**Visit note: cleaning robot for convenience stores**

The customer is a small maker of shop equipment that sells through dealers. Store staff have no time for the floors, and the chains want advertising that moves. They need a self-driving floor-cleaning robot that sweeps, vacuums and dry-mops in one pass, carries bagged goods on two trays and shows advertising on a tablet. Volume is 1,000 a year.

- **Size:** at most 500 long, 450 wide and 1,200 mm high. It must turn on the spot in a 600 mm gap. At most 30 kg.
- **Trays:** 3 kg each, bags up to 180 mm tall.
- **Driving:** at least 0.4 m/s, 1:12 ramps, 5 mm door sills. It must hold on the ramp with the power off.
- **Cleaning:** a track at least 350 mm wide, and room for half a litre of dust.
- **Energy:** three hours at 150 W from a 25.6 V supply, then an overnight charge. The dealers' dock gives 29.2 V, 3 A through two sprung contacts, 70 mm apart and 175 mm above the floor, that reach out 40 mm.
- **Screen:** the chains' own 11 inch tablet, 258 × 167 × 7.5 mm, with USB-C on its right edge. Its holder must bolt on by VESA 75. Staff tilt it by hand, at least from 20 to 35 degrees back from upright.
- **Safety:** it works among shoppers. It must stop at a touch and at a downward step, and be soft where it meets a foot. One button stops every drive, even if one contact sticks, and releasing it starts nothing. Tell us what push at the screen tips the robot, so that dealers can warn the shops.
- **Spills:** a drink spilt from a tray must not reach the electronics.
- **Care:** staff empty the dust, wash the mop and change the brush without tools. Dealers' fitters reach battery, fuse and plugs with the trays left on.
- **Cost:** 2,000 euros at the factory gate, tooling included.

---

## What the aisle asks

I plan on 25 kg empty, so 31 kg or 304 N with both trays full.

- **Ramp:** 304 N / 12 = 25 N. Shared by two wheels of 62.5 mm radius, that is 0.8 N m each.
- **Sill:** a 50 mm caster needs √(2·25·5 − 5²) / (25 − 5) = 0.75 of its load as push to climb 5 mm. With about 100 N on one caster pair this is 75 N, or 2.3 N m a wheel.
- **Energy:** 3 h × 150 W = 450 Wh. A 25.6 V, 20 Ah lithium iron phosphate pack holds 512 Wh and refills in about 7 h at 3 A.

## Turning in 600 mm, standing a metre tall

| Choice | Taken | Rejected, and why |
|---|---|---|
| Drive axle | Through the centre, two casters ahead and two behind | 100 mm further back: the nose, 217 mm ahead of the centre, would sweep a 634 mm circle |
| Wheel mounting | Sprung trailing arms | Fixed axle: front casters on a 5 mm sill lift the axle by 2.6 mm, and the drive wheels hang |
| Heavy parts | Battery on the chassis, dust bin above it | Battery on top: 4.5 kg about 90 mm higher raises the centre of gravity by 16 mm |
| Upper structure | One central tube | Two side posts: each would shade the laser scanner towards the shelves |
| Frame | Laser-cut steel plates | Die-cast chassis, 364 mm across: a large die to pay off at 1,000 a year |

The base is 380 mm round. The side brushes set the turning circle: their centres lie 177 mm out and their radius is 56 mm, so it is 465 mm across.

## Keeping grip on a sill

The arm pivots 80 mm ahead of the axle. A spring of about 25 N acts at 119 mm from that pivot and gives 37 N at the wheel; the module's own weight brings this to about 47 N. Pulling adds 62.5/80 = 0.78 of the pull. At 75 N the tyres therefore carry 94 + 58 = 152 N and need a grip of 0.49. Without the trailing layout they would need 0.80. Reversing and braking take that share off: backing over a sill would need 75/(94 − 58) = 2.1, so the robot must cross sills forwards.

Each wheel runs in two 6001 bearings. Its middle plane lies within the outer bearing, so the gearbox carries little of the weight.

| Axis | Needs | Has |
|---|---|---|
| Drive wheel | 0.8 N m on the ramp, 2.3 on the sill | 1.6 N m rated, 4 peak |
| Wheel brake, power off | 0.8 N m | 0.06 × 40 = 2.4 N m |
| Roller brush | Bristle drag, to be tested | 0.2 N m at 1,100 rpm |
| Side brush | Bristle drag, to be tested | 0.05 N m at 150 rpm |
| Screen tilt | 1 kg at up to 97 mm = 1 N m | 2 × 0.3 × 660 N × 8.5 mm = 3.4 N m |

At 76 rpm the 125 mm wheels give 0.5 m/s.

## From floor to bin

Two side brushes feed a 180 mm roller and overlap its track by 4 mm. The brush head trails on arms and floats 8 mm up and 2 down, so its guard, 8 mm above the floor, gives way. A belt of 3:1 drives the roller from a standard motor. A bellows and a 44 mm riser lead the dirt up to the bin; the air goes on through the filter to a 70 W fan.

The bin is a drawer behind the rear door. Below its inlet the dirt room is about 120 × 161 × 35 mm, or 0.68 l.

The mop is a felt pad on a spring-steel leaf, under a tray that pulls out to the rear. The leaf slopes at 14 degrees, so it rides over sills. The rear casters push the pad back to where the round base narrows, so it is 176 mm wide, less than the swept track.

## Trays, tube and screen

The tube is 44.45 × 3.175 mm. A 30 N push at the screen, 0.69 m above the tube's foot, makes 21 N m there. That is about 7 MPa across the bolt holes, and the tube bends by half a millimetre. The bore takes the tablet's lead.

Bags have 252 mm above the lower tray's floor and about 200 mm under the screen at its steepest.

The scanner looks out between the base and the lower tray. The tube's fittings, with their bolt ends, shade up to about 35 degrees behind it.

## Touch, step and stop

Camera, sonars and step sensors slow the robot to 0.15 m/s when anything is within 0.4 m. The bumper has 10 mm of stroke; stopping within it takes 0.15² / (2 × 0.01) = 1.1 m/s². Loaded, that is 35 N and a grip of 35/(94 − 27) = 0.5; down the ramp it is 60 N and 1.3, so the tyres slip. Slower descents or stiffer wheel springs must be worked out. A 12 mm foam fender lies at foot height. Cliff sensors watch the floor under the nose and the rear.

The stop button has two normally closed contacts. Each drops one of two relays in series, so either cuts every drive. Only the home button sets the circuit again.

The charging contacts sit above the bumper, 26 mm behind the fender's face, within the dock's reach.

## Materials and processes at 1,000 a year

| Pieces | Material | Process | What it asks of the shape |
|---|---|---|---|
| Shells, pan, bumper, covers, door, brush housing, air box | ABS | Injection moulding | Walls mostly 2 to 3.6 mm, draft |
| Trays, cradle | PC-ABS | Injection moulding | One mould makes both trays |
| Bin, lid | PP | Injection moulding | Barbs that flex |
| Wheel hubs, bin rails | PA6-GF30 | Injection moulding | Hub moulded round a steel sleeve |
| Chassis, deck | Steel DC01, 4.76 mm | Laser | Flat; thick enough to tap, six turns of M5 in the chassis |
| Posts, motor plates, shell brackets | Steel DC01 | Laser and bend | Inside radius equal to the thickness |
| Swing arms, mast collars | Aluminium A380 | Die casting, then bored | Symmetric arm: one die for both sides; one die for three collars |
| Mast | Aluminium 6063-T6 | Sawn tube | Cross holes and one notch |
| Axles, pins, roller shaft | Stainless steel 303 | Turning | Round, from bar |
| Seals, fender, mop pad | Foam, rubber, felt | Die cutting | Constant thickness |

The cost aim decides the plate frame and the shared tools. The motors, the fan, casters, battery, scanner, camera, computer and sensors are bought.

## Leads, building and service

Most leads end on one board behind the front shell; scanner, camera and speaker plug into the computer. Motor leads have loops at the moving arms and pass the plates in grommets. The tablet's lead parts at a connector under the hatch.

1. Build wheel modules, bumper, board and posts on the chassis.
2. Add the deck with air box, fan and rails, then the brush head and casters.
3. Fit the rear shell, pan and mop tray.
4. Set up the mast, top cover, hatch, trays and screen.
5. Slide the battery in through the bin door, plug in the leads, close the front and push in the bin.

The top cover is open from the mast forward, so it leaves to the rear with the trays on; the hatch leaves to the front. An upstand 4 mm above the cover's face and a foam seal round the mast are there to keep spills out, and two notches drain the rim.

## Check against the brief

- **Size:** met; 410 × 396 mm, and 1,070 mm high with the screen fully back. Turning circle 465 mm.
- **Mass:** 25 kg estimated; to be weighed.
- **Trays:** bag height met. The 3 kg load is to be tested.
- **Speed:** met, 0.5 m/s.
- **Ramp and sill:** torque and brake suffice by calculation; grip to be tested.
- **Cleaning:** swept track 396 mm and dust room 0.68 l, both met. The mop misses the track width: it wipes only the middle 176 mm. Pad and tray must become 350 mm wide, standing out past the round base yet turning within 600 mm. How so wide a tray is guided, sprung and drawn out is to be worked out.
- **Energy:** 3.4 h at 150 W by calculation. The motors' running currents alone come to 7 A, or about 180 W, so the real draw is to be tested. With about 25 W more for computer, tablet and sensors, the pack would last only 512 / 205 = 2.5 h, and the bin leaves no room for a larger one. The controller must therefore slow the fan to hold the average draw at 165 W: 512 / 165 = 3.1 h. That is a new pack; a tenth lost to age leaves 2.8 h, so the wider base must make room for a larger one. At the currents above, 165 W leaves the fan about 30 of its 70 W; whether it then still picks up the dirt is to be tested. Dock contacts met.
- **Screen:** met; VESA 75, 15 to 40 degrees.
- **Stop button:** met by the circuit, but its place is missed. It sits 89 mm above the floor, under the bin door, so staff must stoop. It must move up to hand height, clear of bags and screen, and face upward, so that a press bears down on the wheels. To be worked out are a holder that takes the blow and is seen from all sides, and the way of its lead: the bush at the mast's foot has a 7 mm bore, too small for this 4.5 mm lead beside the tablet's of 3.5 mm. A slanting blow may still tip the robot, and must be tried.
- **Touch and steps:** to be tested ahead on the level; down a ramp the stop is missed until descents are slower or the wheel springs stiffer. Touch is missed at the rear: the bumper covers only the front half of the base, and nothing senses contact behind it. A soft contact strip at foot height, round the wider mop's corners too, must stop the robot there; how it is wired across a tray that staff pull out is to be worked out. The controller must hold reversing, and the swing of the rear in a turn, to 0.15 m/s. An object that no sensor sees is met at up to 0.5 m/s, through the fender. Sensors at foot height across the bumper must slow the robot first; their windows in the fender, and leads that follow the bumper, are to be worked out. A foot set down right ahead still meets the fender at speed, and that blow is to be measured.
- **Tipping push:** about 25 N at the screen, 18 N just after reversing, when the rear casters point inward. These are estimates, to be tested. On a ramp it takes less; that push must be worked out too. This is the price of the small base, and dealers must warn of it. A wider base, with its casters further out, and ballast low down must raise that push as far as the size and mass limits allow. The wheel springs must be stiffened to match the ballast, or the tyres may slip on a sill. The new outline is to be worked out together with the wider mop.
- **Spills:** missed at the flanks, to be tested on top. The trays' side slots let a drink run down the flanks, where the shells meet in an open 1 mm seam; a lip or seal behind it must be worked out.
- **Care:** met without tools, by a latch knob, a mop tray and three thumb screws. But the roller comes out from below, so 25 kg must be laid down for it; a rest for that, or a roller drawn out sideways, is to be worked out.
- **Service access:** met; the front shell comes off forward and bares board, fuse and plugs, and the battery leaves by the bin door. With a flat battery the brakes stay shut, and the robot would have to be lifted. A mobile charger of 29.2 V and 3 A must therefore come with each robot. Clipped to the charging contacts, it feeds the board, and in a quarter of an hour it puts about (77 − 25) W × 0.25 h = 13 Wh into the pack. A press of the home button must then open the brakes after five seconds and let the motors coast. They stay so when the charger is unclipped, so that the robot can be pushed to its dock. On a ramp it would roll, so staff must take hold of the lower tray within those five seconds. A hand can slip, so the controller must shut the brakes again when the encoders show a runaway.
- **Cost:** not costed, so the 2,000 euros aren't shown; prices of moulds and bought units must be gathered. The plate frame, shared tools and bought drives serve it.

The model that follows doesn't have the wide mop, the raised stop button, the rear contact strip, the sensors at foot height, the wider base with its ballast, larger pack and stiffer springs, the mobile charger, the lip or seal behind the shells' seam, the rest or side exit for the roller, or these new rules of the controller; all must be in it before release.

design.py (build123d, millimetres) builds the pieces and their assembly, and ends with product, the parts list, where each made piece names the folder of its shop programs. Its other words: bodies: what moves as one, the first standing still; joins: how the copies of a body hold; joints: a tree, each at 0 in the pose drawn; stops: copies that meet at the end of a range; couples: gears, screws, belts and cables; followers: pushed along until they touch; rolls: how it runs on the floor; springs: their two ends; cables: drawn only; order: each copy with the way it comes from, and how far; show: about six seconds of the product at work; along: threaded on before the wire is fixed; bends: pressed aside as the other moves; carries: the load of its use; yearly: how many are made in a year; spec: the ratings, loads, sizes and flows of such a product; drives: what moves each axis; tools: tool points with their payload. Part 1 of 5:

FILE: design.py
"""Floor-cleaning robot for convenience stores, with two goods trays and a tablet on a mast. It drives toward +y; the bin door is its rear."""

import math

from build123d import *


# ---- Stock
PLATE = 3.04  # steel plate of the frame
SHEET = 1.52  # steel sheet of the light brackets
WALL = 3  # outer mouldings
THIN = 2.5  # inner mouldings
RIB = 1.8
DRAFT = 1  # degrees
SHUT_OFF = 3  # lean of an edge along which the halves of a mould meet, degrees
FILLET = 1.2  # inside corners of the mouldings
SEAM = 1  # gap between covers
LEAD_IN = 0.8  # chamfer at the mouth of a bore
CLEAR = {2: 2.4, 3: 3.4, 4: 4.5, 5: 5.5, 6: 6.6}  # clearance holes, by thread
COARSE = {2: 0.4, 3: 0.5, 4: 0.7, 5: 0.8, 6: 1, 8: 1.25}  # pitches
PILOT = {2.9: 2.3, 3.5: 2.8}  # holes for screws that form their own thread

# ---- Base, outside
BODY_R = 190
INNER_R = BODY_R - WALL
SKIRT_Z = 19
SHELL_TOP = 313
STRIP_X, STRIP_TOP = 116, 53  # face of the mop carrier
SKIRT_KNEE, SKIRT_KNEE_Y, SKIRT_RISE = 58, -150, 30  # the skirt's seam starts at this height and climbs at this angle
DOOR_X, DOOR_Z0, DOOR_Z1 = 161, 115, 298
DOOR_TOP_R, DOOR_FOOT_R = 7, 16
DOOR_SPLAY = 30  # of the door's side edges, degrees
SILL_LUGS, SILL_LUG_H = [(-140, -126), (-10, 10), (126, 140)], 2  # under the door, which is notched for them
VENTS = [(176, 40), (156, 44), (136, 48)]  # height, and degrees to each side
VENT_H = 5
VENT_RIBS = (-90, -30, 30, 90)
GRIP_W, GRIP_Z0, GRIP_Z1, GRIP_FLOOR = 90, 222, 291, -177  # recess of the door grip
GRIP_GAP, GRIP_FINGER = 1.5, 20
POCKET_TOP, POCKET_FLOOR = 248, -166  # room for the fingertips behind the grip
GRIP_SCREWS = [(-28, 258), (28, 258)]
LATCH_Z, KNOB_D, KNOB_FACE = 267, 32, -186
KNOB_BAR, KNOB_BAR_H = 4, 6
STEM_D, STEM_FLATS, CAM_Y = 10, 7, -169.6
CAM_W, CAM_REACH = 14, 44
WAVE_WASHER_OD, WAVE_WASHER_ID, WAVE_WASHER_T, WAVE_WASHER_HIGH = 16, 10.2, 0.2, 0.8
PEG_D, PEG_AT = 6.5, 21  # stops of the latch
BUTTON_Z, BUTTON_X, BUTTON_HOLE = 89, 29, 16.2
OVAL_MOUTH, OVAL_FLOOR, OVAL_Y = (100, 43), (86, 34), -176  # funnel round the buttons
BUTTON_PLATE_T = 1
WINDOW_Y, WINDOW_Z0, WINDOW_Z1 = -18, 82, 151  # wall sensor in the left flank
DISH, DISH_Z, DISH_DEPTH = (44, 58), 211, 2.8  # shallow dish in each flank, across the seam
COVER_Z, COVER_LEDGE, COVER_RING, COVER_FACE = SHELL_TOP + 0.5, 323, 329, 327.5
COVER_STEP_R, COVER_FACE_R = 181, 172
COVER_SLOT, HATCH_W, HATCH_Z = 76, 100, COVER_FACE + 4  # the cover is open from the mast forward, inside an upstand
HATCH_SCREWS = [(x, y) for x in (-44, 44) for y in (56, 156)]
DRAIN_Y, DRAIN_W, WELL_RIM, MAST_SEAL, MAST_SEAL_T = 45, 12, 3, COVER_SLOT + 4.5, 6
BUMPER_TOP, BUMPER_END, BUMPER_TRAVEL, BUMPER_WALL = 151, 11, 10, 3.6
BUMPER_PROUD, BUMPER_SWING = 16, 0.6  # its nose stands so far ahead of the shell; a hit on the flank swings it so many degrees about the nose
FENDER_T, FENDER_H, FENDER_Z, FENDER_SPAN = 12, 80, 22, 130  # foam on the bumper, at the height of a foot; degrees
FRONT_Z0 = BUMPER_TOP + 2

# ---- Mast and trays
MAST_D, MAST_WALL, MAST_TOP = 44.45, 3.175, 925
TRAY_Z = (379, 653)
TRAY_R, TRAY_FOOT_R, TRAY_H = 182, 180.5, 66
TRAY_SEAT, TRAY_FLOOR, TRAY_SLEEVE, TRAY_RIBS, TRAY_BOSS = 10, 19, 34, 24, 11  # ribs and bosses stand on the collar
TRAY_SLOT, TRAY_SLOT_Z = (76, 8), 28
COLLAR_D, COLLAR_T, COLLAR_L, COLLAR_HUB, COLLAR_BORE = 106, 4, 40, 53, 44.85  # it slides over the painted tube, and a set screw takes up the play
COLLAR_PCD, COLLAR_BOSS, COLLAR_BOSS_H = 90, 12, 9
COLLAR_BOLT_Z, COLLAR_LEAD_Z, COLLAR_PAD, COLLAR_SET_PAD, LEAD_HOLE, LEAD_NOTCH = 30, 11, 28, 31, 10, 11
CARD_SPAN, CARD_H, CARD_T, CARD_Z = 54, 79, 0.5, 632  # price card: degrees, height, thickness, lower edge

# ---- Screen
TILT, TILT_RANGE = 33, (15, 40)  # from upright
SCREEN_AT = (0, -91, 995)  # middle of the glass
TABLET_W, TABLET_H, TABLET_T, TABLET_R = 258, 167, 7.5, 9
DISPLAY_W, DISPLAY_H, DISPLAY_UP = 236, 135, 7
CRADLE_W, CRADLE_Y0, CRADLE_Y1, CRADLE_R = 267, -88, 76, 12
CRADLE_PLAY, CRADLE_LIP, CRADLE_LIP_T = 0.3, 3, 2
CRADLE_LIPS = [(-74, -15), (4, 66)]
CRADLE_LEDGE, CRADLE_CORNER = 113, 122
PLUG_UP = -5
VESA, VESA_UP, VESA_BOSS = 75, 19, 7  # VESA 75
PIVOT_Z, HEAD_TOP, HEAD_FLATS, HEAD_BORE, HEAD_SPIGOT = 960, 976, 36, 20, 25
STOP_R, STOP_D, FRICTION_D, FRICTION_T, CHEEK_R = 18, 5, 24, 1.5, 26

# ---- Frame
CHASSIS_R, CHASSIS_Z, CHASSIS_T = 182, 113, 4.76
CHASSIS_TOP = CHASSIS_Z + CHASSIS_T
DECK_R, DECK_Z, DECK_T = 180, 303, CHASSIS_T
DECK_TOP = DECK_Z + DECK_T
KEEPER_LAND, KEEPER_RAMP, KEEPER_END, KEEPER_LEAD = 7, 22, 28, 4  # the cam enters at the foot of the ramp
POST_R, POST_W, POST_FLANGE, POST_HOLE, POST_PITCH = 153.5, 50, 22.5, 13, 28
POST_TURNS = (32, 148, 212, 328)
POST_PIN, POST_PIN_HOLE, CLINCH_HOLE = (4, 8), 4.1, 6.4
REAR_TOP_TABS = [(-170, -32), (-95, -143), (95, -143), (170, -32)]
REAR_FOOT_TABS = [(-118, -126), (118, -126)]
FRONT_FEET, FRONT_HEADS = [(-92, 150), (92, 150)], [(-62, 164), (62, 164)]  # brackets of the front shell, on the chassis and under the deck
BRACKET_T, BRACKET_W, BRACKET_FOOT, BRACKET_RISE = 1.9, 16, 13, 44
TAB_W = 16
GUIDE_RIB_Z = (175, 285)
COVER_SCREWS = [(-70, -70), (70, -70), (-70, 70), (70, 70)]
TOWERS = [(-142, -82), (142, -82), (-46, -80), (46, -80), (-116, 129), (116, 129), (0, 151)]
TOWER_FOOT, TOWER_HEAD = 21, 16
PAN_R, PAN_RIM, PAN_AHEAD, PAN_END = 182, 14, 9, -150  # its front half follows the bumper; behind, it ends ahead of the mop
GROMMETS = [(-58, 60), (-96, 114), (96, 114), (-88, 48)]
DECK_GROMMET = (4, 129)
GROMMET_HOLE, GROMMET_BORE = 25, 19

# ---- Wheel modules
WHEEL_D, WHEEL_W, WHEEL_X, TYRE_T, TREADS = 125, 35, 145, 6, 30
AXLE_Z = WHEEL_D / 2
ARM_X, ARM_L, ARM_T, ARM_WEB, ARM_R = 117, 80, 9, 3.5, 30
ARM_UP, ARM_DOWN = 10, 8  # wheel travel, up to the rubber stops; tilted by 4 degrees, the robot hangs both wheels on the lower ones, and all its weight rights it
ARM_BARREL, ARM_BOSS, ARM_BOSS_L = 37, 18, 36
ARM_SCREW_R = 25
WHEEL_BEARING = (12, 28, 8)  # 6001
SEAT_D, SEAT_END, SEAT_LIP, SEAT_MOUTH = 27.98, 29, 24, (35, 3)  # N7 for the bearings
CIRCLIP_T, CIRCLIP_GROOVE = 1.2, (29.4, 1.3)  # DIN 472, 28
BUSH = (8, 10, 7.5, 15, 1)  # bore, outside, length, flange, its thickness
PIVOT_D, PIVOT_GROOVE = 7.96, (7, 0.95)
PIVOT_HEAD, PIVOT_LAND = 11, 0.3  # the head is countersunk at 90 degrees and lies flush, as the belt cover floats beside it
FORK_T, FORK_W, FORK_PLAY = 4, 25.4, 0.3
FORK_HOLES, FORK_DOWEL_HOLES = [(-8, -4), (8, 4)], [(-8, 7), (8, -7)]
FORK_DOWEL, DOWEL_TIGHT, DOWEL_SLIP = (4, 8), 3.98, 4.07
DRIVE_D, DRIVE_GEAR, DRIVE_CAN, DRIVE_BRAKE, DRIVE_CAP = 36, 39.5, 50, 14, 8  # gear motor
DRIVE_SHAFT, DRIVE_OUT, DRIVE_BOSS, DRIVE_PCD = 8, 20, 22, 28
DRIVE_KEY, DRIVE_KEY_TOP, DRIVE_KEYWAY = (3, 10), 5.2, 5.4  # DIN 6885 B 3 x 3 x 10; its back and the keyway's floor, from the axis
AXLE_HEAD, AXLE_Z0, AXLE_END, AXLE_BORE_END = 16, 1, 46.5, 19
RUN_OUT_Z, RUN_OUT_D = 10.2, 3.5  # cross hole in which the keyway ends
SPACER_L, HUB_D, HUB_L, HUB_RIBS = 4, 26, 14, 10
SLEEVE_FLATS, SLEEVE_BORE, SLEEVE_KEYWAY, SLEEVE_GROOVE, SLEEVE_PROUD = 19.05, 12.02, 7.8, (18, 3), 0.5
KEY_W, KEY_L, KEY_SEAT, KEY_Z = 4, 10, 2.5, 39.5  # DIN 6885 A
SPRING_X, SPRING_Y, SPRING_Z = 98, -39, 66  # seat of the suspension spring
SPRING_D, SPRING_WIRE, SPRING_COILS, SPRING_FREE = 22, 1.6, 7, 70  # 25 N: the drive wheels carry 40% of the empty robot, and their trailing arms press them down harder as they pull
SEAT_W, SEAT_SLOT = 24, (15, 8)
ROD_L, BUFFER_D, BUFFER_BORE, PAD_T = 80, 16, 5.5, 3
FINGER_Y, FINGER_W, FINGER_TOP, FINGER_SLOT, WHEEL_SLOT = 16, 10, 138, (31, 7), 102
CASTER_D, CASTER_W, CASTER_H, CASTER_TRAIL, CASTER_HEAD, CASTER_STEM = 50, 18, 70, 12, 36, 15
CASTERS = [(-66, 133), (66, 133), (-93, -114), (93, -114)]  # as far out as they can swivel, inside the side brushes and the skirt
CASTER_POST_D, CASTER_HOLE = 25, 77

# ---- Brush head
ROLLER_D, ROLLER_L, ROLLER_CORE, ROLLER_Y = 45, 180, 26, 64
ROLLER_Z, HEAD_FLOAT, HEAD_DROP = ROLLER_D / 2, 8, 2  # the head rests on its bristles, and can rise and drop so far
ROLLER_SHAFT, ROLLER_BEARING = 9.525, (8, 16, 5)  # 688
IDLE_X, IDLE_NECK = -100.5, 10  # shoulder of the bearing that slips on the roller's free end
DOG, DOG_IN, DOG_PLAY = 6, 6, 0.2  # square drive dog: across, depth in the roller
HOOD_R, HOOD_X0, HOOD_X1, HOOD_END, HOOD_FLANGE = 24, -98, 91.3, -108, 30
DUCT_X, NECK_D, NECK_TOP = -9, 43.6, 40
CUFF_WALL, CUFF_LAP, CUFF_FOLDS, CUFF_D = 0.8, 10, 4, 52
TIE_W, TIE_T, TIE_HEAD, TIE_BITE = 3.6, 1.2, (4.5, 6, 6), 0.3  # cable tie round the cuff on the riser, and how far it squeezes the cuff's wall
GUARD_DEPTH, GUARD_LEAN, LIP_T = 14.5, 8, 1.5
GUARD_SCREWS = [(-45, -36), (0, 36), (45, -36)]
HEAD_PIVOT, HEAD_ARM_T, HEAD_STOP_R = (66, 7.5), 3.7, 25  # the head trails on two arms from this pivot, ahead of and above the roller
GUIDE_BAR, GUIDE_END, GUIDE_PITCH, GUIDE_TAP = (34.925, 12.7), 7, 20, 9
GUIDE_HOLE = 4.3  # ISO 273 fine, for M4: the guide's two screws set the head square
MOUNT_BOSSES, MOUNT_Z, MOUNT_X, MOUNT_W = (43, 69), 36, 87, 40
BELT_PITCH, BELT_W, BELT_X, BELT_CENTRES = 2, 6, 102, 61.53  # the centres suit a belt of 86 teeth
BIG_TEETH, SMALL_TEETH, BIG_HUB, SMALL_HUB = 36, 12, 18, 12
CASE_X, CASE_SEAM, CASE_FACE, CASE_END = 94, 96, 97.5, 109.2  # belt case: back, seam with its cover, inner face; the cover's outside
CASE_TOP_R, CASE_WALL, CASE_BOSS, CASE_HOLE, CASE_EAR = 10.5, 1.8, 21, 14.5, 8
CASE_SCREWS = [(-15.5, 44), (15.5, 44)]
OUTER_BEARING_X = 112
HEAD_OPENINGS = [(122, -33, 33), (55, -46, 0), (92, 0, 52), (60, 0, 76)]  # in the pan: half width, and ends from the roller
BRUSH_MOTOR_D, BRUSH_MOTOR_L, BRUSH_MOTOR_SHAFT, BRUSH_MOTOR_BOSS, BRUSH_MOTOR_PITCH = 36, 57, 4, 13, 25
SIDE_BRUSHES, SIDE_BRUSH_R, SIDE_MOTOR_TURN = [(-142, 105), (142, 105)], 56, 55  # the tufts pass the flank by 8, and overlap the roller's track by 4
SIDE_MOTOR_D, SIDE_MOTOR_L, SIDE_MOTOR_SHAFT, SIDE_MOTOR_BOSS, SIDE_MOTOR_PITCH = 25, 52, 4, 7, 17

# ---- Mop tray
MOP_Y, MOP_R, MOP_HALF, MOP_PAD_T, PAD_NOSE = -153, 182, 88, 3, 28  # the pad begins so far down the leaf's ramp
MOP_TONGUE, MOP_BAY, MOP_PLAY, MOP_TRAVEL = 31, 24, 0.3, 160  # half widths of the carrier's tongue, and of the bay in the pan that it spans
MOP_RIB_X, MOP_RIB_H, MOP_GUIDE_H = 17, 8, 9
MOP_LUGS, LUG_L, LUG_RAMP = (-146, -64), 18, 8
LEAF_T, LEAF_HALF, LEAF_END, LEAF_ROOT, LEAF_RAMP, LEAF_BEND = 0.3, 22, -36, -50, 14, 4
MOP_SCREWS, MOP_BOSS_H = [(-10, -43), (10, -43)], 5
MOP_PINS, MOP_PIN, MOP_SLOT, MOP_FLOAT, MOP_DROP = [(-40, -161), (40, -161)], (4.2, 25), (6.4, 4.8), 10, 2
MOP_SPRING_D, MOP_SPRING_WIRE, MOP_SPRING_COILS, MOP_SPRING_FREE = 11.5, 0.7, 4, 24  # 4 N each, over the middle of the pad
CATCH, CATCH_Y, CATCH_BLOCK, CATCH_EAR, CATCH_PITCH, CATCH_PROUD, CATCH_POLES = (32, 13, 13), -30, 15, 3, 24, 0.8, 9
STRIKE, STRIKE_T, STRIKE_PITCH = (30, 12), 1.2, 21

# ---- Bin and air path
BIN_X, BIN_Y0, BIN_Y1, BIN_Z0, BIN_Z1, BIN_RIM = 95, -146, 20, 210, 293, 6.5
BIN_TRAVEL, RUNNER_CHAMFER = 215, 0.8  # the runners clear the rounded corners of the rails
DOOR_SCREWS = [(x, z) for x in (-70, 70) for z in (224, 278)]
PORTS, PORT_Z = [(-31, 13), (56, 88)], (248, 283)  # dirt in, clean air out
GRILLE_SLOTS = 4  # in the air box's clean-air port, each under 7 wide
FILTER_X, FILTER_L, FILTER_H, FILTER_T = 40, 154, 66, 20
FILTER_MAGNET, REED, REED_AT = (10, 3), (6, 20), (34, 30)  # the fan runs only while the reed switch feels the filter
FILTER_SEAL = (164, 75, 8)  # squeezed by 30%, it holds the filter with about 10 N
LID_LIP, BARB_W, BARB_H, BARB, BARB_SLOPE = 8, 12, 3.5, 0.8, 30
LID_BARBS = {BIN_Y0: (-12, 12), BIN_Y1: (-60, 34)}  # at each end; the rear pair lies under the thumb tab
RAIL_Y, RAIL_L, RAIL_SCREW_X, RAIL_PITCH = -62, 164, 110, 110
RAIL_PLAY, RAIL_MOUTH, RAIL_FLARE = 0.5, 14, 4
BOX_X0, BOX_X1, BOX_Y0, BOX_Y1, BOX_Z0, BOX_Z1, BOX_SPLIT = -40, 108, 23, 112, 244.5, 301, 20
BOX_EARS = [(-46, 34), (114, 34), (-20, 118), (85, 118)]
RISER_D, RISER_WALL, RISER_Z0, RISER_SOCKET, RISER_HOLE = 44, 1.8, 98, 14, 48
ELBOW_WALL, ELBOW_R = 2, 34
FAN_AT, FAN_D, FAN_H, FAN_INLET, FAN_PCD, FAN_SEAL_T = (64, 68), 76, 62, 36, 58, 3

# ---- Electrics
BATTERY, BATTERY_Y = (170, 150, 86), -57
STRAP_T, STRAP_W, STRAP_FOOT, STRAP_PITCH, STRAP_PAD = 1.9, 80, 21, 56, 3
STRAP_HOOK, STRAP_KNUCKLE, STRAP_TOE, STRAP_RAMP = 10, 14, 9.5, 20  # ahead of the battery: the hooks and the toe's bend; length and slope of the toe
BOARD, BOARD_Y, BOARD_T, BOARD_HOLES, STANDOFF_L = (160, 76), 126, 1.6, (150, 66), 10
COMPUTER, COMPUTER_AT, COMPUTER_HOLES = (56, 85), (-82, 84), (49, 58)
SPEAKER_AT, SPEAKER_CUT, SPEAKER_PITCH = (66, 62), 37, 33
LIDAR_Y, LIDAR_W, LIDAR_H, LIDAR_PITCH, LIDAR_LEAD = 120, 56, 41, 43, 14
LIDAR_RING, LIDAR_PAD = (20, 2), 1.5  # O-ring under the scanner, and the height of the pads that set its squeeze
COUPLING, COUPLING_Y, COUPLING_IN, COUPLING_OUT = (6, 18, 8), 74, 9, 7  # connector in the tablet's lead: socket, its mouth, and the plug inside and outside it; the plug passes the hole in the mast's foot
CAMERA, CAMERA_Z, CAMERA_Y, CAMERA_PITCH = (90, 25, 25), 262, 160, 45
POCKET_PLAY = 0.5  # round what sits in the front shell's pockets; their floors are rounded as far as it allows
SONARS, SONAR_Y, SONAR_D = [(-95, 192), (95, 192)], 154, 18
DOCK_Z, DOCK_Y, EYE_D = 205, 186, 14
CONTACTS, CONTACT_Y, CONTACT_D, CONTACT_H, CONTACT_STUD = [(-35, 175), (35, 175)], 184, 15, 7, 14
CLIFFS = [(-30, 175), (30, 175), (-46, -139), (46, -139)]
STEP_EYES, STEP_Y, STEP_DIP, STEP_SPLAY, STEP_POCKET = [(-100, 240), (100, 240)], 143, 35, 8, 36  # they see the floor in the wheels' tracks, 350 ahead of the casters
SWITCH_T, SWITCH_PITCH, LEVER_HINGE, LEVER_TIP = 6.4, 9.5, (-8, 7.35), (12, 11.3)
DROP_SWITCH, BUMP_SWITCH = (105.5, 1), (123, 120)
LEVER_SWING, LEVER_HELD = 10.5, 8  # degrees; the bumper at rest holds its two levers pressed, and leaves them when it is hit
WALL_SENSOR_SCREWS = [(-174, -26), (-174, 6)]
BUMPER_GUIDES = [(-174, 30), (0, 176), (174, 30)]
BUMPER_EAR, BUMPER_FLOAT, FIN_X = 3.5, 1.5, 133
SHOULDER_D, BUMPER_SHOULDER, HEAD_SHOULDER, STRAP_SHOULDER = 5, 5, 4, 6  # shoulder screws
RETURN_X, RETURN_Y, RETURN_D, RETURN_WIRE, RETURN_COILS, RETURN_FREE = 16, (171, BUMPER_PROUD + 184), 10, 0.7, 9, 39

BELOW = (Align.CENTER, Align.CENTER, Align.MAX)
ABOVE = (Align.CENTER, Align.CENTER, Align.MIN)
FAR = 500
SIDES = (-1, 1)
UP, DOWN, AHEAD, BACK, LEFT, RIGHT = (0, 0, 1), (0, 0, -1), (0, 1, 0), (0, -1, 0), (-1, 0, 0), (1, 0, 0)


def tan(degrees):
    return math.tan(math.radians(degrees))


def polar(r, degrees):
    return r * math.cos(math.radians(degrees)), r * math.sin(math.radians(degrees))


def grid(dx, dy, x=0, y=0):
    return [(x + i * dx / 2, y + j * dy / 2) for i in (-1, 1) for j in (-1, 1)]


def across(y):
    """An upright plane at y, with the product's x and z; it faces -y."""
    return Plane.XZ.offset(-y)


def outline(points, plane=Plane.XZ):
    """A closed outline; a third number rounds that corner."""
    with BuildSketch(plane) as sketch:
        Polygon(*[p[:2] for p in points], align=None)
        for x, y, r in [p for p in points if len(p) == 3]:
            fillet(sketch.vertices().sort_by_distance((x, y, 0))[0], r)
    face = sketch.sketch.face()
    return face if face.normal_at().dot(plane.z_dir) > 0 else -face


def box_outline(x0, x1, y0, y1, r, plane):
    return outline([(x, y, r) if r else (x, y) for x, y in ((x0, y0), (x1, y0), (x1, y1), (x0, y1))], plane)


def boss(plane, d, length, bore=0, draft=DRAFT):
    """A drafted round boss that stands on the plane, d across at its tip; the bore is that wide at its root."""
    with BuildPart(plane) as piece:
        Cone(d / 2 + length * tan(draft), d / 2, length, align=ABOVE)
        if bore:
            Cone(bore / 2, bore / 2 + length * tan(draft / 2), length, align=ABOVE, mode=Mode.SUBTRACT)
    return piece.part


def drum(r):
    return Solid.make_cylinder(r, 2 * FAR, Plane((0, 0, -FAR), x_dir=(1, 0, 0)))


def bent_strip(line, t, plane):
    """The section of a sheet that is bent square along this middle line; the inside radius is t."""
    ways = [(Vector(b) - Vector(a)).normalized() for a, b in zip(line, line[1:])]
    sides = {1: [], -1: []}
    for point, before, after in zip(line, [ways[0], *ways], [*ways, ways[-1]]):
        turn = round(before.cross(after).Z)
        shift = (before + after if turn else after).rotate(Axis.Z, 90) * t / 2
        for s, side in sides.items():
            corner = Vector(point) + shift * s
            side.append((corner.X, corner.Y, t if turn == s else 2 * t) if turn else (corner.X, corner.Y))
    return outline(sides[1] + sides[-1][::-1], plane)


def link_outline(big, small, length, plane):
    """Two arcs of these radii, at the origin and along x, joined by their tangents."""
    slope = math.degrees(math.acos((big - small) / length))
    (x0, y0), (x1, y1) = polar(big, slope), polar(small, slope)
    with BuildSketch(plane) as sketch:
        with BuildLine():
            ThreePointArc((x0, y0), (-big, 0), (x0, -y0))
            Line((x0, -y0), (length + x1, -y1))
            ThreePointArc((length + x1, -y1), (length + small, 0), (length + x1, y1))
            Line((length + x1, y1), (x0, y0))
        make_face()
    return sketch.sketch


def lead_in(place, way, d):
    """What a chamfer takes from the mouth of a bore that runs that way."""
    with BuildPart(Plane(place, z_dir=way)) as cone:
        Cone(d / 2 + LEAD_IN, d / 2 - LEAD_IN, 2 * LEAD_IN, align=ABOVE)
    return cone.part


def turned(steps):
    """The half section of a round piece about z, from (diameter, z) corners."""
    return outline([(d / 2, *rest) for d, *rest in steps])


# ======== The skin


def door_shape(play):
    """The door's outline, led through the wall with splayed sides."""
    sill = -math.sqrt(BODY_R**2 - DOOR_X**2)
    sections = []
    for y in (sill + 20, -BODY_R - 10):
        x, z0, z1 = DOOR_X + play + (sill - y) * tan(DOOR_SPLAY), DOOR_Z0 - play, DOOR_Z1 + play
        sections.append(outline([(-x, z0, DOOR_FOOT_R + play), (x, z0, DOOR_FOOT_R + play), (x, z1, DOOR_TOP_R + play), (-x, z1, DOOR_TOP_R + play)], across(y)))
    with BuildPart() as shape:
        loft(sections, ruled=True)
        for x0, x1 in SILL_LUGS:
            extrude(outline([(x0 + play - 1, z0 - 1), (x1 - play + 1, z0 - 1), (x1 - play, z0 + SILL_LUG_H), (x0 + play, z0 + SILL_LUG_H)]), FAR, mode=Mode.SUBTRACT)
    return shape.part


def funnel(grow):
    with BuildPart() as shape:
        for (w, h), y in ((OVAL_MOUTH, -BODY_R - 1), (OVAL_FLOOR, OVAL_Y + grow)):
            with BuildSketch(across(y)):
                with Locations((0, BUTTON_Z)):
                    SlotOverall(w + 2 * grow, h + 2 * grow)
        loft(ruled=True)
        fillet(shape.edges().group_by(Axis.Y)[-1], 0.4 + grow)  # as much as the button plate leaves
    return shape.part


def skirt_seam(lift):
    """All that lies under the seam of the skirt, raised by lift; it falls toward the flanks with the shell's draft."""
    sections, x, far, sill = [], STRIP_X - lift, BODY_R + 40, STRIP_TOP + SEAM
    for y in (-far, 40):
        knee = SKIRT_KNEE + lift + (SKIRT_KNEE_Y - y) * tan(0.7)
        top = knee + (far - STRIP_X) * tan(SKIRT_RISE)
        sections.append(outline([(-far, 0), (far, 0), (far, top), (x, knee), (x, sill), (-x, sill), (-x, knee), (-far, top)], across(y)))
    with BuildPart() as shape:
        loft(sections, ruled=True)
    return shape.part


def tab_outline(x, y, start, grow=0):
    """A tab of a shell, from start beyond its screw at x, y outward; at the flanks it joins the wall sideways too."""
    out = math.copysign(1, y)
    left, right = (TAB_W / 2 + grow + 20 * (s * x > 150) for s in (-1, 1))
    return outline([(x - left, y + start * out), (x + right, y + start * out), (x + right + 4, y + 70 * out), (x - left - 4, y + 70 * out)], Plane.XY)


def shell_tab(x, y, z):
    """It is forked for its screw, and grows thicker toward the wall."""
    out, slot = math.copysign(1, y), CLEAR[4] / 2
    with BuildPart() as tab:
        with BuildSketch():
            add(tab_outline(x, y, -6))
            Circle(INNER_R + 1, mode=Mode.INTERSECT)
            add(outline([(x - slot - 0.5, y - 7 * out), (x + slot + 0.5, y - 7 * out), (x + slot, y + slot * out, 2), (x - slot, y + slot * out, 2)], Plane.XY), mode=Mode.SUBTRACT)
        extrude(amount=FAR, both=True)
        extrude(outline([(y + run * out, z + WALL / 2 + s * (WALL / 2 + run * tan(0.6))) for run, s in ((-10, -1), (80, -1), (80, 1), (-10, 1))], Plane.YZ), FAR, both=True, mode=Mode.INTERSECT)
    return tab.part


def shell_ring(z0):
    """The wall of both shells; its edges are bevelled into the seams."""
    return outline([(INNER_R, z0), (BODY_R - 1, z0), (BODY_R, z0 + 0.5), (BODY_R, SHELL_TOP - 0.5), (INNER_R, SHELL_TOP)], Plane.XZ)


def shell_room(half):
    """The inside of the rear (-1) or the front (1) shell."""
    x, y = polar(INNER_R, half * SHUT_OFF)
    mouth = x + 2 * abs(y) * tan(SHUT_OFF)
    with BuildPart() as room:
        with BuildSketch():
            with BuildLine():
                ThreePointArc((x, y), (0, half * INNER_R), (-x, y))
                Polyline((-x, y), (-mouth, -y), (mouth, -y), (x, y))
            make_face()
        extrude(amount=FAR)
    return room.part


def window_notch():
    """For the wall sensor, in the rear shell."""
    return widening(-box_outline(-BODY_R - 2, -CHASSIS_R, WINDOW_Z0, WINDOW_Z1 - 0.3, 0, across(WINDOW_Y)), 2 - WINDOW_Y, SHUT_OFF)


def skirt_notch():
    """For the wall sensor, in the skirt."""
    return widening(box_outline(-FAR, -CHASSIS_R, WINDOW_Y, BODY_R, 0, Plane.XY.offset(WINDOW_Z0)), WINDOW_Z1 - WINDOW_Z0, SHUT_OFF)


def flank_dishes(half):
    """For the rear (-1) or the front (1) shell; their floors fall toward the seam with the draft."""
    with BuildPart() as dishes:
        for s in SIDES:
            with BuildSketch(Plane((s * (BODY_R - DISH_DEPTH), 0, DISH_Z), x_dir=UP, z_dir=(s, -half * tan(0.6), 0))):
                SlotOverall(DISH[1] - 2 * DISH_DEPTH, DISH[0] - 2 * DISH_DEPTH)
            extrude(amount=10 * DISH_DEPTH, taper=-45)
    return dishes.part


def dish_backs(half):
    """The wall behind them."""
    high = DISH[1] / 2
    with BuildPart() as backs:
        for s in SIDES:
            flat = Plane((s * (BODY_R - DISH_DEPTH - RIB), 0, DISH_Z), x_dir=(-s * tan(0.6), half, 0), z_dir=(s, half * tan(0.6), 0))
            extrude(outline([(0, -high), (DISH[0], -high - 0.5), (DISH[0], high + 0.5), (0, high)], flat), 2 * WALL)
    return backs.part & drum(INNER_R + 1)


BUTTONS = [(-BUTTON_X, BUTTON_Z), (0, BUTTON_Z), (BUTTON_X, BUTTON_Z)]


def make_rear_shell():
    with BuildPart() as shell:
        revolve(shell_ring(STRIP_TOP), Axis.Z)
        add(shell_room(-1), mode=Mode.SUBTRACT)
        add(dish_backs(-1))
        add(flank_dishes(-1), mode=Mode.SUBTRACT)
        split(bisect_by=across(-SEAM / 2))
        add(skirt_seam(SEAM / 2), mode=Mode.SUBTRACT)
        add(door_shape(SEAM / 2), mode=Mode.SUBTRACT)
        add(funnel(THIN) & drum(INNER_R + 1))
        fillet(shell.edges(Select.NEW), FILLET)
        add(funnel(0), mode=Mode.SUBTRACT)
        with BuildSketch(across(OVAL_Y)):
            with Locations(*BUTTONS):
                Circle(BUTTON_HOLE / 2)
        extrude(amount=-WALL, mode=Mode.SUBTRACT)
        add(window_notch(), mode=Mode.SUBTRACT)
        add([shell_tab(x, y, DECK_TOP) for x, y in REAR_TOP_TABS] + [shell_tab(x, y, CHASSIS_Z - WALL) for x, y in REAR_FOOT_TABS])
    return shell.part


def make_button_plate():
    with BuildPart() as plate:
        with BuildSketch():
            SlotOverall(OVAL_FLOOR[0] - 0.6, OVAL_FLOOR[1] - 0.6)
            with GridLocations(BUTTON_X, 0, 3, 1):
                Circle(BUTTON_HOLE / 2, mode=Mode.SUBTRACT)
        extrude(amount=BUTTON_PLATE_T)
    return plate.part


FRONT_SCREWS = [((x, z), y + THIN) for spots, z in ((FRONT_FEET, CHASSIS_TOP + BRACKET_RISE), (FRONT_HEADS, DECK_Z - BRACKET_RISE)) for x, y in spots]
STEP_SEATS = [Plane((x, STEP_Y, z), z_dir=Vector(0, *polar(1, -STEP_DIP)).rotate(Axis.Z, -s * STEP_SPLAY)) for (x, z), s in zip(STEP_EYES, SIDES)]
ROUND_POCKETS = ([(p, SONAR_Y, SONAR_D + 6, 12, FILLET) for p in SONARS] + [(p, CONTACT_Y, CONTACT_D + 1, 3, POCKET_PLAY) for p in CONTACTS]
                 + [((0, DOCK_Z), DOCK_Y, EYE_D + 5, 10, POCKET_PLAY)] + [(p, y, 9, 1, POCKET_PLAY) for p, y in FRONT_SCREWS])  # place, floor, its diameter, draft, radius at the floor


def step_pocket(seat, grow, sunk):
    """Its floor is tilted, so that the sensor looks down at the floor ahead."""
    with BuildPart() as pocket:
        with Locations(Plane(seat.origin - (0, 30, 3), z_dir=AHEAD)):
            Cone(STEP_POCKET / 2 + grow - 1, STEP_POCKET / 2 + grow + 1.5, 75, align=ABOVE)
        split(bisect_by=seat.offset(-sunk))
        if not grow:
            fillet(pocket.faces().filter_by(seat).edges(), FILLET)
    return pocket.part


def front_pockets(grow, sunk):
    """Seats of the camera, the sensors, the charging contacts and the shell's four screws, wider by grow."""
    w, h = CAMERA[0] / 2 + POCKET_PLAY + grow, CAMERA[1] / 2 + POCKET_PLAY + grow
    with BuildPart() as pockets:
        loft([box_outline(-w - g, w + g, CAMERA_Z - h - g, CAMERA_Z + h + g, 4 + grow + g, across(y)) for y, g in ((CAMERA_Y - grow, 0), (BODY_R + 5, 0.7))], ruled=True)
        fillet(pockets.edges().group_by(Axis.Y)[0], POCKET_PLAY + grow)
        for (x, z), y, d, draft, r in ROUND_POCKETS:
            with Locations(Plane((x, y - sunk, z), z_dir=AHEAD)):
                Cone(d / 2 + grow - (sunk - grow) * tan(draft), d / 2 + grow + (BODY_R + 5 - y + grow) * tan(draft), BODY_R + 5 - y + sunk, align=ABOVE)
            if not grow:
                fillet(pockets.edges(Select.LAST).sort_by(Axis.Y)[0], r)
        add([step_pocket(seat, grow, sunk) for seat in STEP_SEATS])
    return pockets.part


def pocket_backs():
    """The room behind the floors of the round pockets."""
    floors = [(Plane((x, y, z), z_dir=AHEAD), d / 2) for (x, z), y, d, *_ in ROUND_POCKETS] + [(seat, STEP_POCKET) for seat in STEP_SEATS]
    with BuildPart() as room:
        for floor, r in floors:
            with Locations(floor.offset(-THIN)):
                Cylinder(r + THIN + 2 * FILLET, 2 * THIN, align=BELOW)
        add(shell_room(1), mode=Mode.INTERSECT)
    return room.part


def front_moulding():
    with BuildPart() as shell:
        revolve(shell_ring(FRONT_Z0), Axis.Z)
        add(shell_room(1), mode=Mode.SUBTRACT)
        add(dish_backs(1))
        add(flank_dishes(1), mode=Mode.SUBTRACT)
        split(bisect_by=across(SEAM / 2), keep=Keep.BOTTOM)
        add(front_pockets(THIN, 2 * THIN) & drum(INNER_R + 1))
        fillet(shell.edges(Select.NEW), WALL / 3)
        add(pocket_backs(), mode=Mode.SUBTRACT)
        add(front_pockets(0, 0), mode=Mode.SUBTRACT)
        holes = [((x, CAMERA_Z), CAMERA_Y, CLEAR[3]) for x in (-CAMERA_PITCH / 2, CAMERA_PITCH / 2)] + [((0, CAMERA_Z), CAMERA_Y, 14), ((0, DOCK_Z), DOCK_Y, EYE_D + 0.3)]
        for (x, z), y, d in holes + [(p, SONAR_Y, SONAR_D + 0.3) for p in SONARS] + [(p, CONTACT_Y, CLEAR[5]) for p in CONTACTS] + [(p, y, CLEAR[4]) for p, y in FRONT_SCREWS]:
            with Locations(across(y) * Location((x, z))):
                Cylinder(d / 2, 12, mode=Mode.SUBTRACT)
        for z in GUIDE_RIB_Z:  # ribs that reach into the rear shell and line the two up
            for s in (-1, 1):
                with BuildPart(mode=Mode.PRIVATE) as rib:
                    extrude(outline([(s * x, y) for x, y in ((182, -8), (185.5, -8), (INNER_R - 0.2, SEAM / 2), (BODY_R, SEAM / 2), (BODY_R, 55), (181, 55))], Plane.XY), FAR)
                    extrude(outline([(-8, z - 0.6), (55, z - 1.3), (55, z + 1.3), (-8, z + 0.6)], Plane.YZ), FAR, both=True, mode=Mode.INTERSECT)
                add(rib.part & drum(INNER_R + 1))
    return shell.part


def make_front_shell():
    """The service cover: it comes off forward, and lays open the board, its fuse and every plug.."""
    with BuildPart() as shell:
        add(front_moulding())
        with Locations(*STEP_SEATS):
            Cylinder((EYE_D + 0.5) / 2, 2 * WALL, mode=Mode.SUBTRACT)
    return shell.part


def grip_recess(grow):
    x = GRIP_W / 2 + grow
    with BuildPart() as shape:
        loft([box_outline(-x - g, x + g, GRIP_Z0 - grow - g, GRIP_Z1 + grow + g, 6 + grow + g, across(y)) for y, g in ((GRIP_FLOOR + grow, -0.5), (-BODY_R - 2, 0))], ruled=True)
        if not grow:
            fillet(shape.edges().group_by(Axis.Y)[-1], GRIP_GAP / 2)
        loft([box_outline(-x - g, x + g, GRIP_Z0 - grow - g, POCKET_TOP + grow + g, 6 + grow + g, across(y)) for y, g in ((POCKET_FLOOR + grow, -1.3), (GRIP_FLOOR - 1, -0.9))], ruled=True)
        fillet(shape.edges().group_by(Axis.Y)[-1], FILLET + grow)
    return shape.part


LATCH_PEGS = [(CAM_W / 2 + PEG_D / 2, LATCH_Z + PEG_AT), (-PEG_AT, LATCH_Z - CAM_W / 2 - PEG_D / 2)]


def door_drum():
    """The door's face: a cone that is up to 0.1 inside the shell's drum"""
    with BuildPart() as shape:
        Cone(BODY_R, BODY_R - 0.2, 2 * DOOR_Z1, align=ABOVE)
    return shape.part


def make_door():
    back = GRIP_FLOOR + WALL
    with BuildPart() as door:
        add(door_drum() - drum(INNER_R))
        add(door_shape(-SEAM / 2), mode=Mode.INTERSECT)
        for z, span in VENTS:
            x = BODY_R * math.sin(math.radians(span))
            with BuildSketch(across(-100)):
                with Locations((0, z)):
                    SlotOverall(2 * x, VENT_H)
            extrude(amount=100, mode=Mode.SUBTRACT)
        with BuildSketch(Plane.XY.offset(VENTS[-1][0] - 8)):  # ribs behind the slots
            with Locations(*[(x, -BODY_R / 2) for x in VENT_RIBS]):
                Rectangle(RIB, BODY_R)
            Circle(BODY_R - 1.2, mode=Mode.INTERSECT)
            Circle(INNER_R - 2.5, mode=Mode.SUBTRACT)
        extrude(amount=VENTS[0][0] - VENTS[-1][0] + 16)
        add(grip_recess(WALL) & drum(INNER_R + 1))
        fillet(door.edges(Select.NEW), FILLET)
        add(grip_recess(0), mode=Mode.SUBTRACT)
        add(boss(Plane((0, back, LATCH_Z), z_dir=(0, 1, 0)), STEM_D + 6, CAM_Y - WAVE_WASHER_HIGH - back))  # bearing of the latch
        with Locations(*[Plane((x, back, z), z_dir=(0, 1, 0)) for x, z in LATCH_PEGS]):
            Cylinder(PEG_D / 2, CAM_Y + PLATE - back, align=ABOVE)
            Cylinder(PEG_D / 2 - 2, CAM_Y + PLATE - back, align=ABOVE, mode=Mode.SUBTRACT)
        with BuildSketch(across(GRIP_FLOOR)):
            with Locations((0, LATCH_Z)):
                Circle(STEM_D / 2 + 0.12)
            with Locations(*GRIP_SCREWS):
                Circle(CLEAR[3] / 2)
        extrude(amount=-12, mode=Mode.SUBTRACT)
        for x, z in DOOR_SCREWS:  # bosses for the bin
            add(boss(Plane((x, -BODY_R, z), z_dir=(0, 1, 0)), 8.4, BODY_R + BIN_Y0, draft=0.6) & drum(INNER_R + 1))
            add(boss(Plane((x, BIN_Y0, z), z_dir=(0, -1, 0)), 4.5, 27, draft=0.55), mode=Mode.SUBTRACT)
    return door.part


def grip_body(inset):
    x, z0, z1 = GRIP_W / 2 - GRIP_GAP - inset, GRIP_Z0 + GRIP_FINGER - 4 * inset, GRIP_Z1 - GRIP_GAP - inset
    lean = (GRIP_FLOOR + inset + BODY_R + 2) * tan(SHUT_OFF) if inset else 0.5
    with BuildPart() as shape:
        loft([box_outline(-x + g, x - g, z0 + g, z1 - g, 5 - inset - g, across(y)) for y, g in ((GRIP_FLOOR + inset, 0), (-BODY_R - 2, lean))], ruled=True)
        add(drum(BODY_R + 1 - inset), mode=Mode.INTERSECT)
        if inset:
            fillet(shape.faces().sort_by(Axis.Y)[0].edges(), FILLET)
    return shape.part


def make_door_grip():
    """A paddle in the door's recess; the fingers hook under its open lower edge."""
    with BuildPart() as grip:
        add(grip_body(0))
        add(grip_body(THIN), mode=Mode.SUBTRACT)
        with Locations(across(GRIP_FLOOR) * Location((0, LATCH_Z))):
            Cylinder(KNOB_D / 2 + 0.6, 20, align=ABOVE, mode=Mode.SUBTRACT)
        for x, z in GRIP_SCREWS:
            add(boss(Plane((x, -BODY_R, z), z_dir=(0, 1, 0)), 6, BODY_R + GRIP_FLOOR) & drum(BODY_R - 0.5))
            add(boss(Plane((x, GRIP_FLOOR, z), z_dir=BACK), PILOT[2.9] - 0.1, 9, draft=0.6), mode=Mode.SUBTRACT)
    return grip.part


def make_latch_knob():
    """Along z, which points out of the door; z = 0 is the floor of the recess."""
    face, cam, r = GRIP_FLOOR - KNOB_FACE, GRIP_FLOOR - CAM_Y, KNOB_D / 2
    end = cam - PLATE + 0.1
    with BuildPart() as knob:
        revolve(outline([(r, 0), (r - 0.2, face, 1), (0, face), (0, face - THIN / 2), (PILOT[3.5] / 2 - 0.25, face - THIN / 2), (PILOT[3.5] / 2, end), (STEM_D / 2 - 0.15, end), (STEM_D / 2 + 0.1, face - THIN, FILLET), (r - THIN, face - THIN, FILLET), (r - THIN + 0.2, 0)]), Axis.Z)
        with BuildSketch(Plane.XY.offset(face)):
            SlotOverall(KNOB_D - 4, KNOB_BAR, rotation=90)
        extrude(amount=KNOB_BAR_H, taper=4)
        with Locations((STEM_FLATS, 0, cam), (-STEM_FLATS, 0, cam)):  # flats for the cam
            Box(STEM_FLATS + 0.1, STEM_D, 2 * PLATE, align=BELOW, mode=Mode.SUBTRACT)
    return knob.part


def cover_hollow():
    """What lies under the top cover."""
    ledge, face = COVER_LEDGE - WALL, COVER_FACE - WALL
    with BuildPart() as room:
        revolve(outline([(0, COVER_Z), (INNER_R + 0.3, COVER_Z), (INNER_R - 0.2, ledge), (COVER_STEP_R - WALL + 0.4, ledge), (COVER_STEP_R - WALL - 0.4, face + 1), (COVER_FACE_R, face), (0, face)]), Axis.Z)
    return room.part


def make_top_cover():
    """A C, which comes off to the rear with the mast and the trays in place."""
    slot, ring, face = COVER_SLOT / 2, COVER_RING, COVER_FACE
    with BuildPart() as upstand:
        extrude(box_outline(-slot - WALL, slot + WALL, -slot - WALL, BODY_R + 10, 4 + WALL, Plane.XY.offset(COVER_LEDGE)), HATCH_Z - COVER_LEDGE, taper=DRAFT)
        add(boss(Plane.XY.offset(COVER_LEDGE), 2 * INNER_R - 2, HATCH_Z - COVER_LEDGE), mode=Mode.INTERSECT)
    with BuildPart() as cover:
        revolve(outline([(0, face), (COVER_FACE_R, face), (COVER_FACE_R + 1.5, ring, 1), (COVER_STEP_R - 1, ring, 1.5), (COVER_STEP_R, COVER_LEDGE), (BODY_R - 0.3, COVER_LEDGE, 3), (BODY_R, COVER_Z), (0, COVER_Z)]), Axis.Z)
        add(upstand.part)
        add(cover_hollow(), mode=Mode.SUBTRACT)
        add(widening(box_outline(-slot, slot, -slot, BODY_R + 10, 4, Plane.XY.offset(COVER_Z)), HATCH_Z - COVER_Z), mode=Mode.SUBTRACT)
        with Locations((0, DRAIN_Y, face)), GridLocations(2 * COVER_FACE_R, 0, 2, 1):  # spills leave through the rim
            Box(20, DRAIN_W, ring - face, align=ABOVE, mode=Mode.SUBTRACT)
        for x, y in COVER_SCREWS:  # wells for the screws, with rims above that level
            add([boss(Plane((x, y, face - 1), z_dir=DOWN), 14, face - 1 - DECK_TOP), boss(Plane((x, y, face)), 14, WELL_RIM)])
            add(boss(Plane((x, y, face + WELL_RIM), z_dir=DOWN), 9, face + WELL_RIM - DECK_TOP - WALL), mode=Mode.SUBTRACT)
        with Locations(*[(x, y, DECK_TOP) for x, y in COVER_SCREWS]):
            Cylinder(CLEAR[4] / 2, WALL, align=ABOVE, mode=Mode.SUBTRACT)
        add([boss(Plane((x, y, face)), 9, HATCH_Z - face) for x, y in HATCH_SCREWS])
        add([boss(Plane((x, y, HATCH_Z), z_dir=DOWN), 3.9, 5, draft=0.6) for x, y in HATCH_SCREWS], mode=Mode.SUBTRACT)
    return cover.part


HATCH_TOP = HATCH_Z + THIN
LIDAR_Z, LIDAR_SCREWS = HATCH_TOP + LIDAR_PAD, grid(LIDAR_PITCH, LIDAR_PITCH, 0, LIDAR_Y)


def hatch_r(z):
    return BODY_R - (z - COVER_Z) * tan(SHUT_OFF)


def hatch_front():
    """Seen from ahead: the plate that laps the cover's upstand, and the skirt that fills its slot."""
    half, skirt = HATCH_W / 2, (COVER_SLOT - SEAM) / 2
    side = [(skirt, COVER_Z), (skirt + 0.3, HATCH_Z), (half, HATCH_Z), (half - 0.1, HATCH_TOP)]
    with BuildPart() as shape:
        extrude(outline(side + [(-x, z) for x, z in side[::-1]], across(skirt - 4)), -FAR)
    return shape.part


def make_hatch():
    """It carries the scanner, and slides out forward under the tray.."""
    slot = COVER_SLOT / 2
    with BuildPart() as hatch:
        revolve(outline([(0, HATCH_Z), (0, HATCH_TOP), (hatch_r(HATCH_TOP), HATCH_TOP, 2), (BODY_R, COVER_Z), (BODY_R - THIN, COVER_Z), (hatch_r(HATCH_Z) - THIN, HATCH_Z, 1)]), Axis.Z)
        add(hatch_front(), mode=Mode.INTERSECT)
        extrude(box_outline(SEAM / 2 - slot, slot - SEAM / 2, slot, slot + RIB, 0, Plane.XY.offset(HATCH_Z)), -MAST_SEAL_T, taper=DRAFT)  # the fourth wall round the mast's seal
        add([boss(Plane((x, y, HATCH_TOP)), 8, LIDAR_PAD) for x, y in LIDAR_SCREWS] + [boss(Plane((0, LIDAR_Y, HATCH_TOP)), LIDAR_RING[0] - 0.4, LIDAR_PAD)])
        with BuildSketch(Plane.XY.offset(HATCH_Z)):
            for d, spots in ((LIDAR_LEAD, [(0, LIDAR_Y)]), (CLEAR[3], LIDAR_SCREWS + HATCH_SCREWS)):
                with Locations(*spots):
                    Circle(d / 2)
        extrude(amount=LIDAR_Z - HATCH_Z, taper=-DRAFT, mode=Mode.SUBTRACT)
    return hatch.part

def make_mast_seal():
    """Closed-cell foam, stretched over the mast's foot and squeezed inside the cover's upstand.."""
    with BuildPart() as seal:
        with BuildSketch():
            RectangleRounded(MAST_SEAL, MAST_SEAL, 5)
            Circle(COLLAR_HUB / 2, mode=Mode.SUBTRACT)
            Rectangle(2 * COLLAR_PAD - 0.5, 12, mode=Mode.SUBTRACT)
            Rectangle(12, COLLAR_SET_PAD - 0.25, align=(Align.CENTER, Align.MAX), mode=Mode.SUBTRACT)
        extrude(amount=MAST_SEAL_T)
    return seal.part


def skirt_r(z):
    return BODY_R - (BUMPER_TOP - 50 - z) * tan(0.6)


PAN_TOP = SKIRT_Z + WALL


def skirt_section(r0, low, floor, top, chamfer=0):
    """The skirt's wall, blended into a floor that lies between low and floor from the radius r0 on."""
    with BuildSketch(Plane.XZ) as section:
        with BuildLine():
            for z, inset, blend, end in ((low, 0, 4.5, top - chamfer), (floor, WALL, 2, top)):
                start, rise = (skirt_r(z) - inset - blend, z), (skirt_r(z + blend) - inset, z + blend)
                Line((r0, z), start)
                Bezier(start, (skirt_r(z) - inset, z), rise)
                Line(rise, (skirt_r(end) - inset, end))
            Line((r0, low), (r0, floor))
            Polyline(*dict.fromkeys([(skirt_r(top - chamfer), top - chamfer), (skirt_r(top) - chamfer, top), (skirt_r(top) - WALL, top)]))
        make_face()
    return section.sketch


SIDE_MOTOR_WAYS = [(*polar(1, -s * SIDE_MOTOR_TURN), 0) for s in SIDES]
SIDE_MOTOR_SCREWS = [(x + k * u * SIDE_MOTOR_PITCH / 2, y + k * v * SIDE_MOTOR_PITCH / 2) for (x, y), (u, v, _) in zip(SIDE_BRUSHES, SIDE_MOTOR_WAYS) for k in SIDES]


def wall_foot(x, side):
    """Corners of a section: the rounded root of a wall whose face stands on the pan's floor at x, and looks to that side."""
    return [(x, PAN_TOP - 1), (x + side * FILLET, PAN_TOP), (x, PAN_TOP, FILLET)]


def pan_rim():
    """It stiffens the pan's front edge, and passes inside the side motors."""
    haunch = [(PAN_R - THIN - 0.8, PAN_TOP), (PAN_R - THIN, PAN_TOP + 0.8)]
    section = [(PAN_R, PAN_TOP), *haunch, (PAN_R - THIN + 0.3, PAN_TOP + PAN_RIM), (PAN_R - 0.3, PAN_TOP + PAN_RIM)]
    bore, top = SIDE_MOTOR_D / 2 + 0.5, PAN_TOP + PAN_RIM
    with BuildPart() as socket:
        revolve(outline([(0, PAN_TOP - 1), *wall_foot(bore + THIN, 1), (bore + THIN - 0.25, top), (0, top)]), Axis.Z)
    with BuildPart() as seat:
        revolve(outline([(0, PAN_TOP), (bore, PAN_TOP, 0.5), (bore + 0.25, top), (0, top)]), Axis.Z)
    with BuildPart() as rim:
        revolve(outline(section, across(PAN_AHEAD)), Axis((0, PAN_AHEAD, 0), UP), 180)
        for s, (x, y) in zip(SIDES, SIDE_BRUSHES):
            extrude(outline([(s * r, *rest) for r, *rest in section], across(PAN_AHEAD)), 3 * PAN_AHEAD)
            add(Pos(x, y) * socket.part & Pos(0, PAN_AHEAD) * drum(PAN_R - 1))
            add(Pos(x, y) * seat.part, mode=Mode.SUBTRACT)
    return rim.part


CARRIER_TOP = PAN_TOP + THIN
CATCH_Z, CATCH_SCREWS = PAN_TOP + MOP_BOSS_H, [(s * CATCH_PITCH / 2, CATCH_Y + (CATCH[1] + CATCH_PROUD) / 2) for s in SIDES]


def lug_sole(y):
    """The underside of a lug over the mop carrier's tongue, from its lead-in at y forward."""
    z = CARRIER_TOP + MOP_PLAY
    return [(y, z + THIN), (y + LUG_RAMP, z), (y + LUG_L, z)]


def lug_windows():
    """The floor is open under each lug."""
    x, low, high = MOP_TONGUE + MOP_PLAY + 0.2, SKIRT_Z - 1, PAN_TOP + MOP_GUIDE_H
    with BuildPart() as windows:
        for y in MOP_LUGS:
            (start, mouth), _, (end, sole) = lug_sole(y)
            extrude(outline([(start - (mouth - low) * tan(SHUT_OFF), low), *lug_sole(y), (end + (sole - low) * tan(SHUT_OFF), low)], Plane.YZ), x + 1, both=True)
        extrude(outline([(-x - 0.25, low), (x + 0.25, low), (x, high), (-x, high)]), FAR, mode=Mode.INTERSECT)
    return windows.part


def mop_guides():
    x = MOP_TONGUE + MOP_PLAY
    with BuildPart() as guides:
        extrude(box_outline(x, x + THIN, PAN_END + 1, LEAF_END, 1, Plane.XY.offset(PAN_TOP)), MOP_GUIDE_H, taper=DRAFT)
        extrude(outline([(x + 1, PAN_TOP), *wall_foot(x + THIN, 1), (x + THIN - THIN * tan(DRAFT), PAN_TOP + THIN)], across(LEAF_END - 1)), LEAF_END - PAN_END - 3)
        for start in MOP_LUGS:
            extrude(outline(lug_sole(start) + [(y, z + THIN) for y, z in lug_sole(start)[::-1]], Plane.YZ.offset(MOP_BAY + 1)), x - MOP_BAY)
        mirror(about=Plane.YZ)
    return guides.part


def caster_rims():
    """Round the rear casters; they tie the skirts and the mop's ledges to the floor."""
    x, y = CASTERS[-1]
    bore, top = x + CASTER_HOLE / 2, PAN_TOP + PAN_RIM
    with BuildPart() as rims:
        revolve(outline([(bore, PAN_TOP), *wall_foot(bore + RIB + 0.5, 1), (bore + RIB + 0.25, top), (bore + 0.15, top)], across(y)), Axis((x, y, 0), UP))
        add(widening(outline([(x + u, y + v) for u, v in ((0, 0), polar(CASTER_HOLE, -125), polar(CASTER_HOLE, -20))], Plane.XY.offset(SKIRT_Z)), WALL + PAN_RIM), mode=Mode.SUBTRACT)
        mirror(about=Plane.YZ)
    return rims.part


def pan_tower():
    """One of the towers that the pan hangs on, and its hollow."""
    foot, head = TOWER_FOOT / 2, TOWER_HEAD / 2
    with BuildPart() as tower:
        revolve(outline([(0, PAN_TOP - 1), *wall_foot(foot, 1), (head, CHASSIS_Z), (0, CHASSIS_Z)]), Axis.Z)
    with BuildPart() as hollow:
        revolve(outline([(0, SKIRT_Z), (foot - THIN, SKIRT_Z), (head - THIN, CHASSIS_Z - WALL, 0.8), (0, CHASSIS_Z - WALL)]), Axis.Z)  # the washer's seat stays flat
    return tower.part, hollow.part


def make_under_pan():
    """The floor of the base; its side walls show as the skirt."""
    top, x0, x1 = BUMPER_TOP - 45, ARM_X - 6, WHEEL_X + WHEEL_W / 2 + 5
    with BuildPart() as pan:
        revolve(skirt_section(PAN_R - 8, SKIRT_Z, PAN_TOP, top), Axis.Z)
        split(bisect_by=across(0))
        add(skirt_seam(-SEAM / 2), mode=Mode.INTERSECT)
        Box(2 * STRIP_X + SEAM, FAR, FAR, mode=Mode.SUBTRACT)  # room for the face of the mop carrier
        add(skirt_notch(), mode=Mode.SUBTRACT)
        with BuildSketch(Plane.XY.offset(SKIRT_Z)):
            with Locations((0, PAN_AHEAD / 2)):
                SlotCenterToCenter(PAN_AHEAD, 2 * PAN_R, rotation=90)
            bay = [(STRIP_X, -BODY_R), (STRIP_X, PAN_END), (MOP_BAY, PAN_END, 3), (MOP_BAY, LEAF_END + 2, 3)]
            add(outline(bay + [(-x, *rest) for x, *rest in bay[::-1]], Plane.XY), mode=Mode.SUBTRACT)
        extrude(amount=WALL)
        add(pan_rim())
        tower, hollow = pan_tower()
        with Locations(*TOWERS):
            add(tower)
            add(hollow, mode=Mode.SUBTRACT)
            Cylinder(CLEAR[4] / 2, FAR, mode=Mode.SUBTRACT)
        with BuildSketch(Plane.XY.offset(SKIRT_Z)):
            add([box_outline(min(s * x0, s * x1), max(s * x0, s * x1), -WHEEL_D / 2 + 2, WHEEL_D / 2 - 2, 5, Plane.XY) for s in (-1, 1)])
            add([box_outline(-x, x, ROLLER_Y + y0, ROLLER_Y + y1, 4, Plane.XY) for x, y0, y1 in HEAD_OPENINGS])
            with Locations(*CASTERS):
                Circle(CASTER_HOLE / 2)
            with Locations(*CLIFFS):
                Circle(EYE_D / 2 + 0.15)
            with Locations(*SIDE_BRUSHES):
                Circle(SIDE_MOTOR_BOSS / 2 + 0.1)
            with Locations(*SIDE_MOTOR_SCREWS):
                Circle(CLEAR[3] / 2)
        extrude(amount=2 * WALL, mode=Mode.SUBTRACT)
        add([caster_rims(), mop_guides()])
        add(lug_windows(), mode=Mode.SUBTRACT)
        add([boss(Plane((x, y, PAN_TOP)), 8, MOP_BOSS_H) for x, y in CATCH_SCREWS])
        add([boss(Plane((x, y, CATCH_Z), z_dir=DOWN), 3.86, CATCH_Z - SKIRT_Z, draft=0.55) for x, y in CATCH_SCREWS], mode=Mode.SUBTRACT)
    return pan.part


MOP_Z, MOP_WAIST, PLATE_Z = SKIRT_Z - THIN, PAN_TOP + THIN / 2, MOP_PAD_T + LEAF_T
NOSE_Y, STRIKE_SCREWS = CATCH_Y - STRIKE_T, [(s * STRIKE_PITCH / 2, CATCH_Z + CATCH[2] / 2) for s in SIDES]


def strip_back(z):
    """Radius of the back of the mop carrier's face, above its floor."""
    return skirt_r(MOP_WAIST) - WALL + (z - MOP_WAIST) * tan(SHUT_OFF)


def strip_width():
    half = STRIP_X - SEAM / 2
    with BuildPart() as shape:
        extrude(outline([(-half + 0.4, MOP_Z), (half - 0.4, MOP_Z), (half, STRIP_TOP), (-half, STRIP_TOP)]), FAR)
    return shape.part
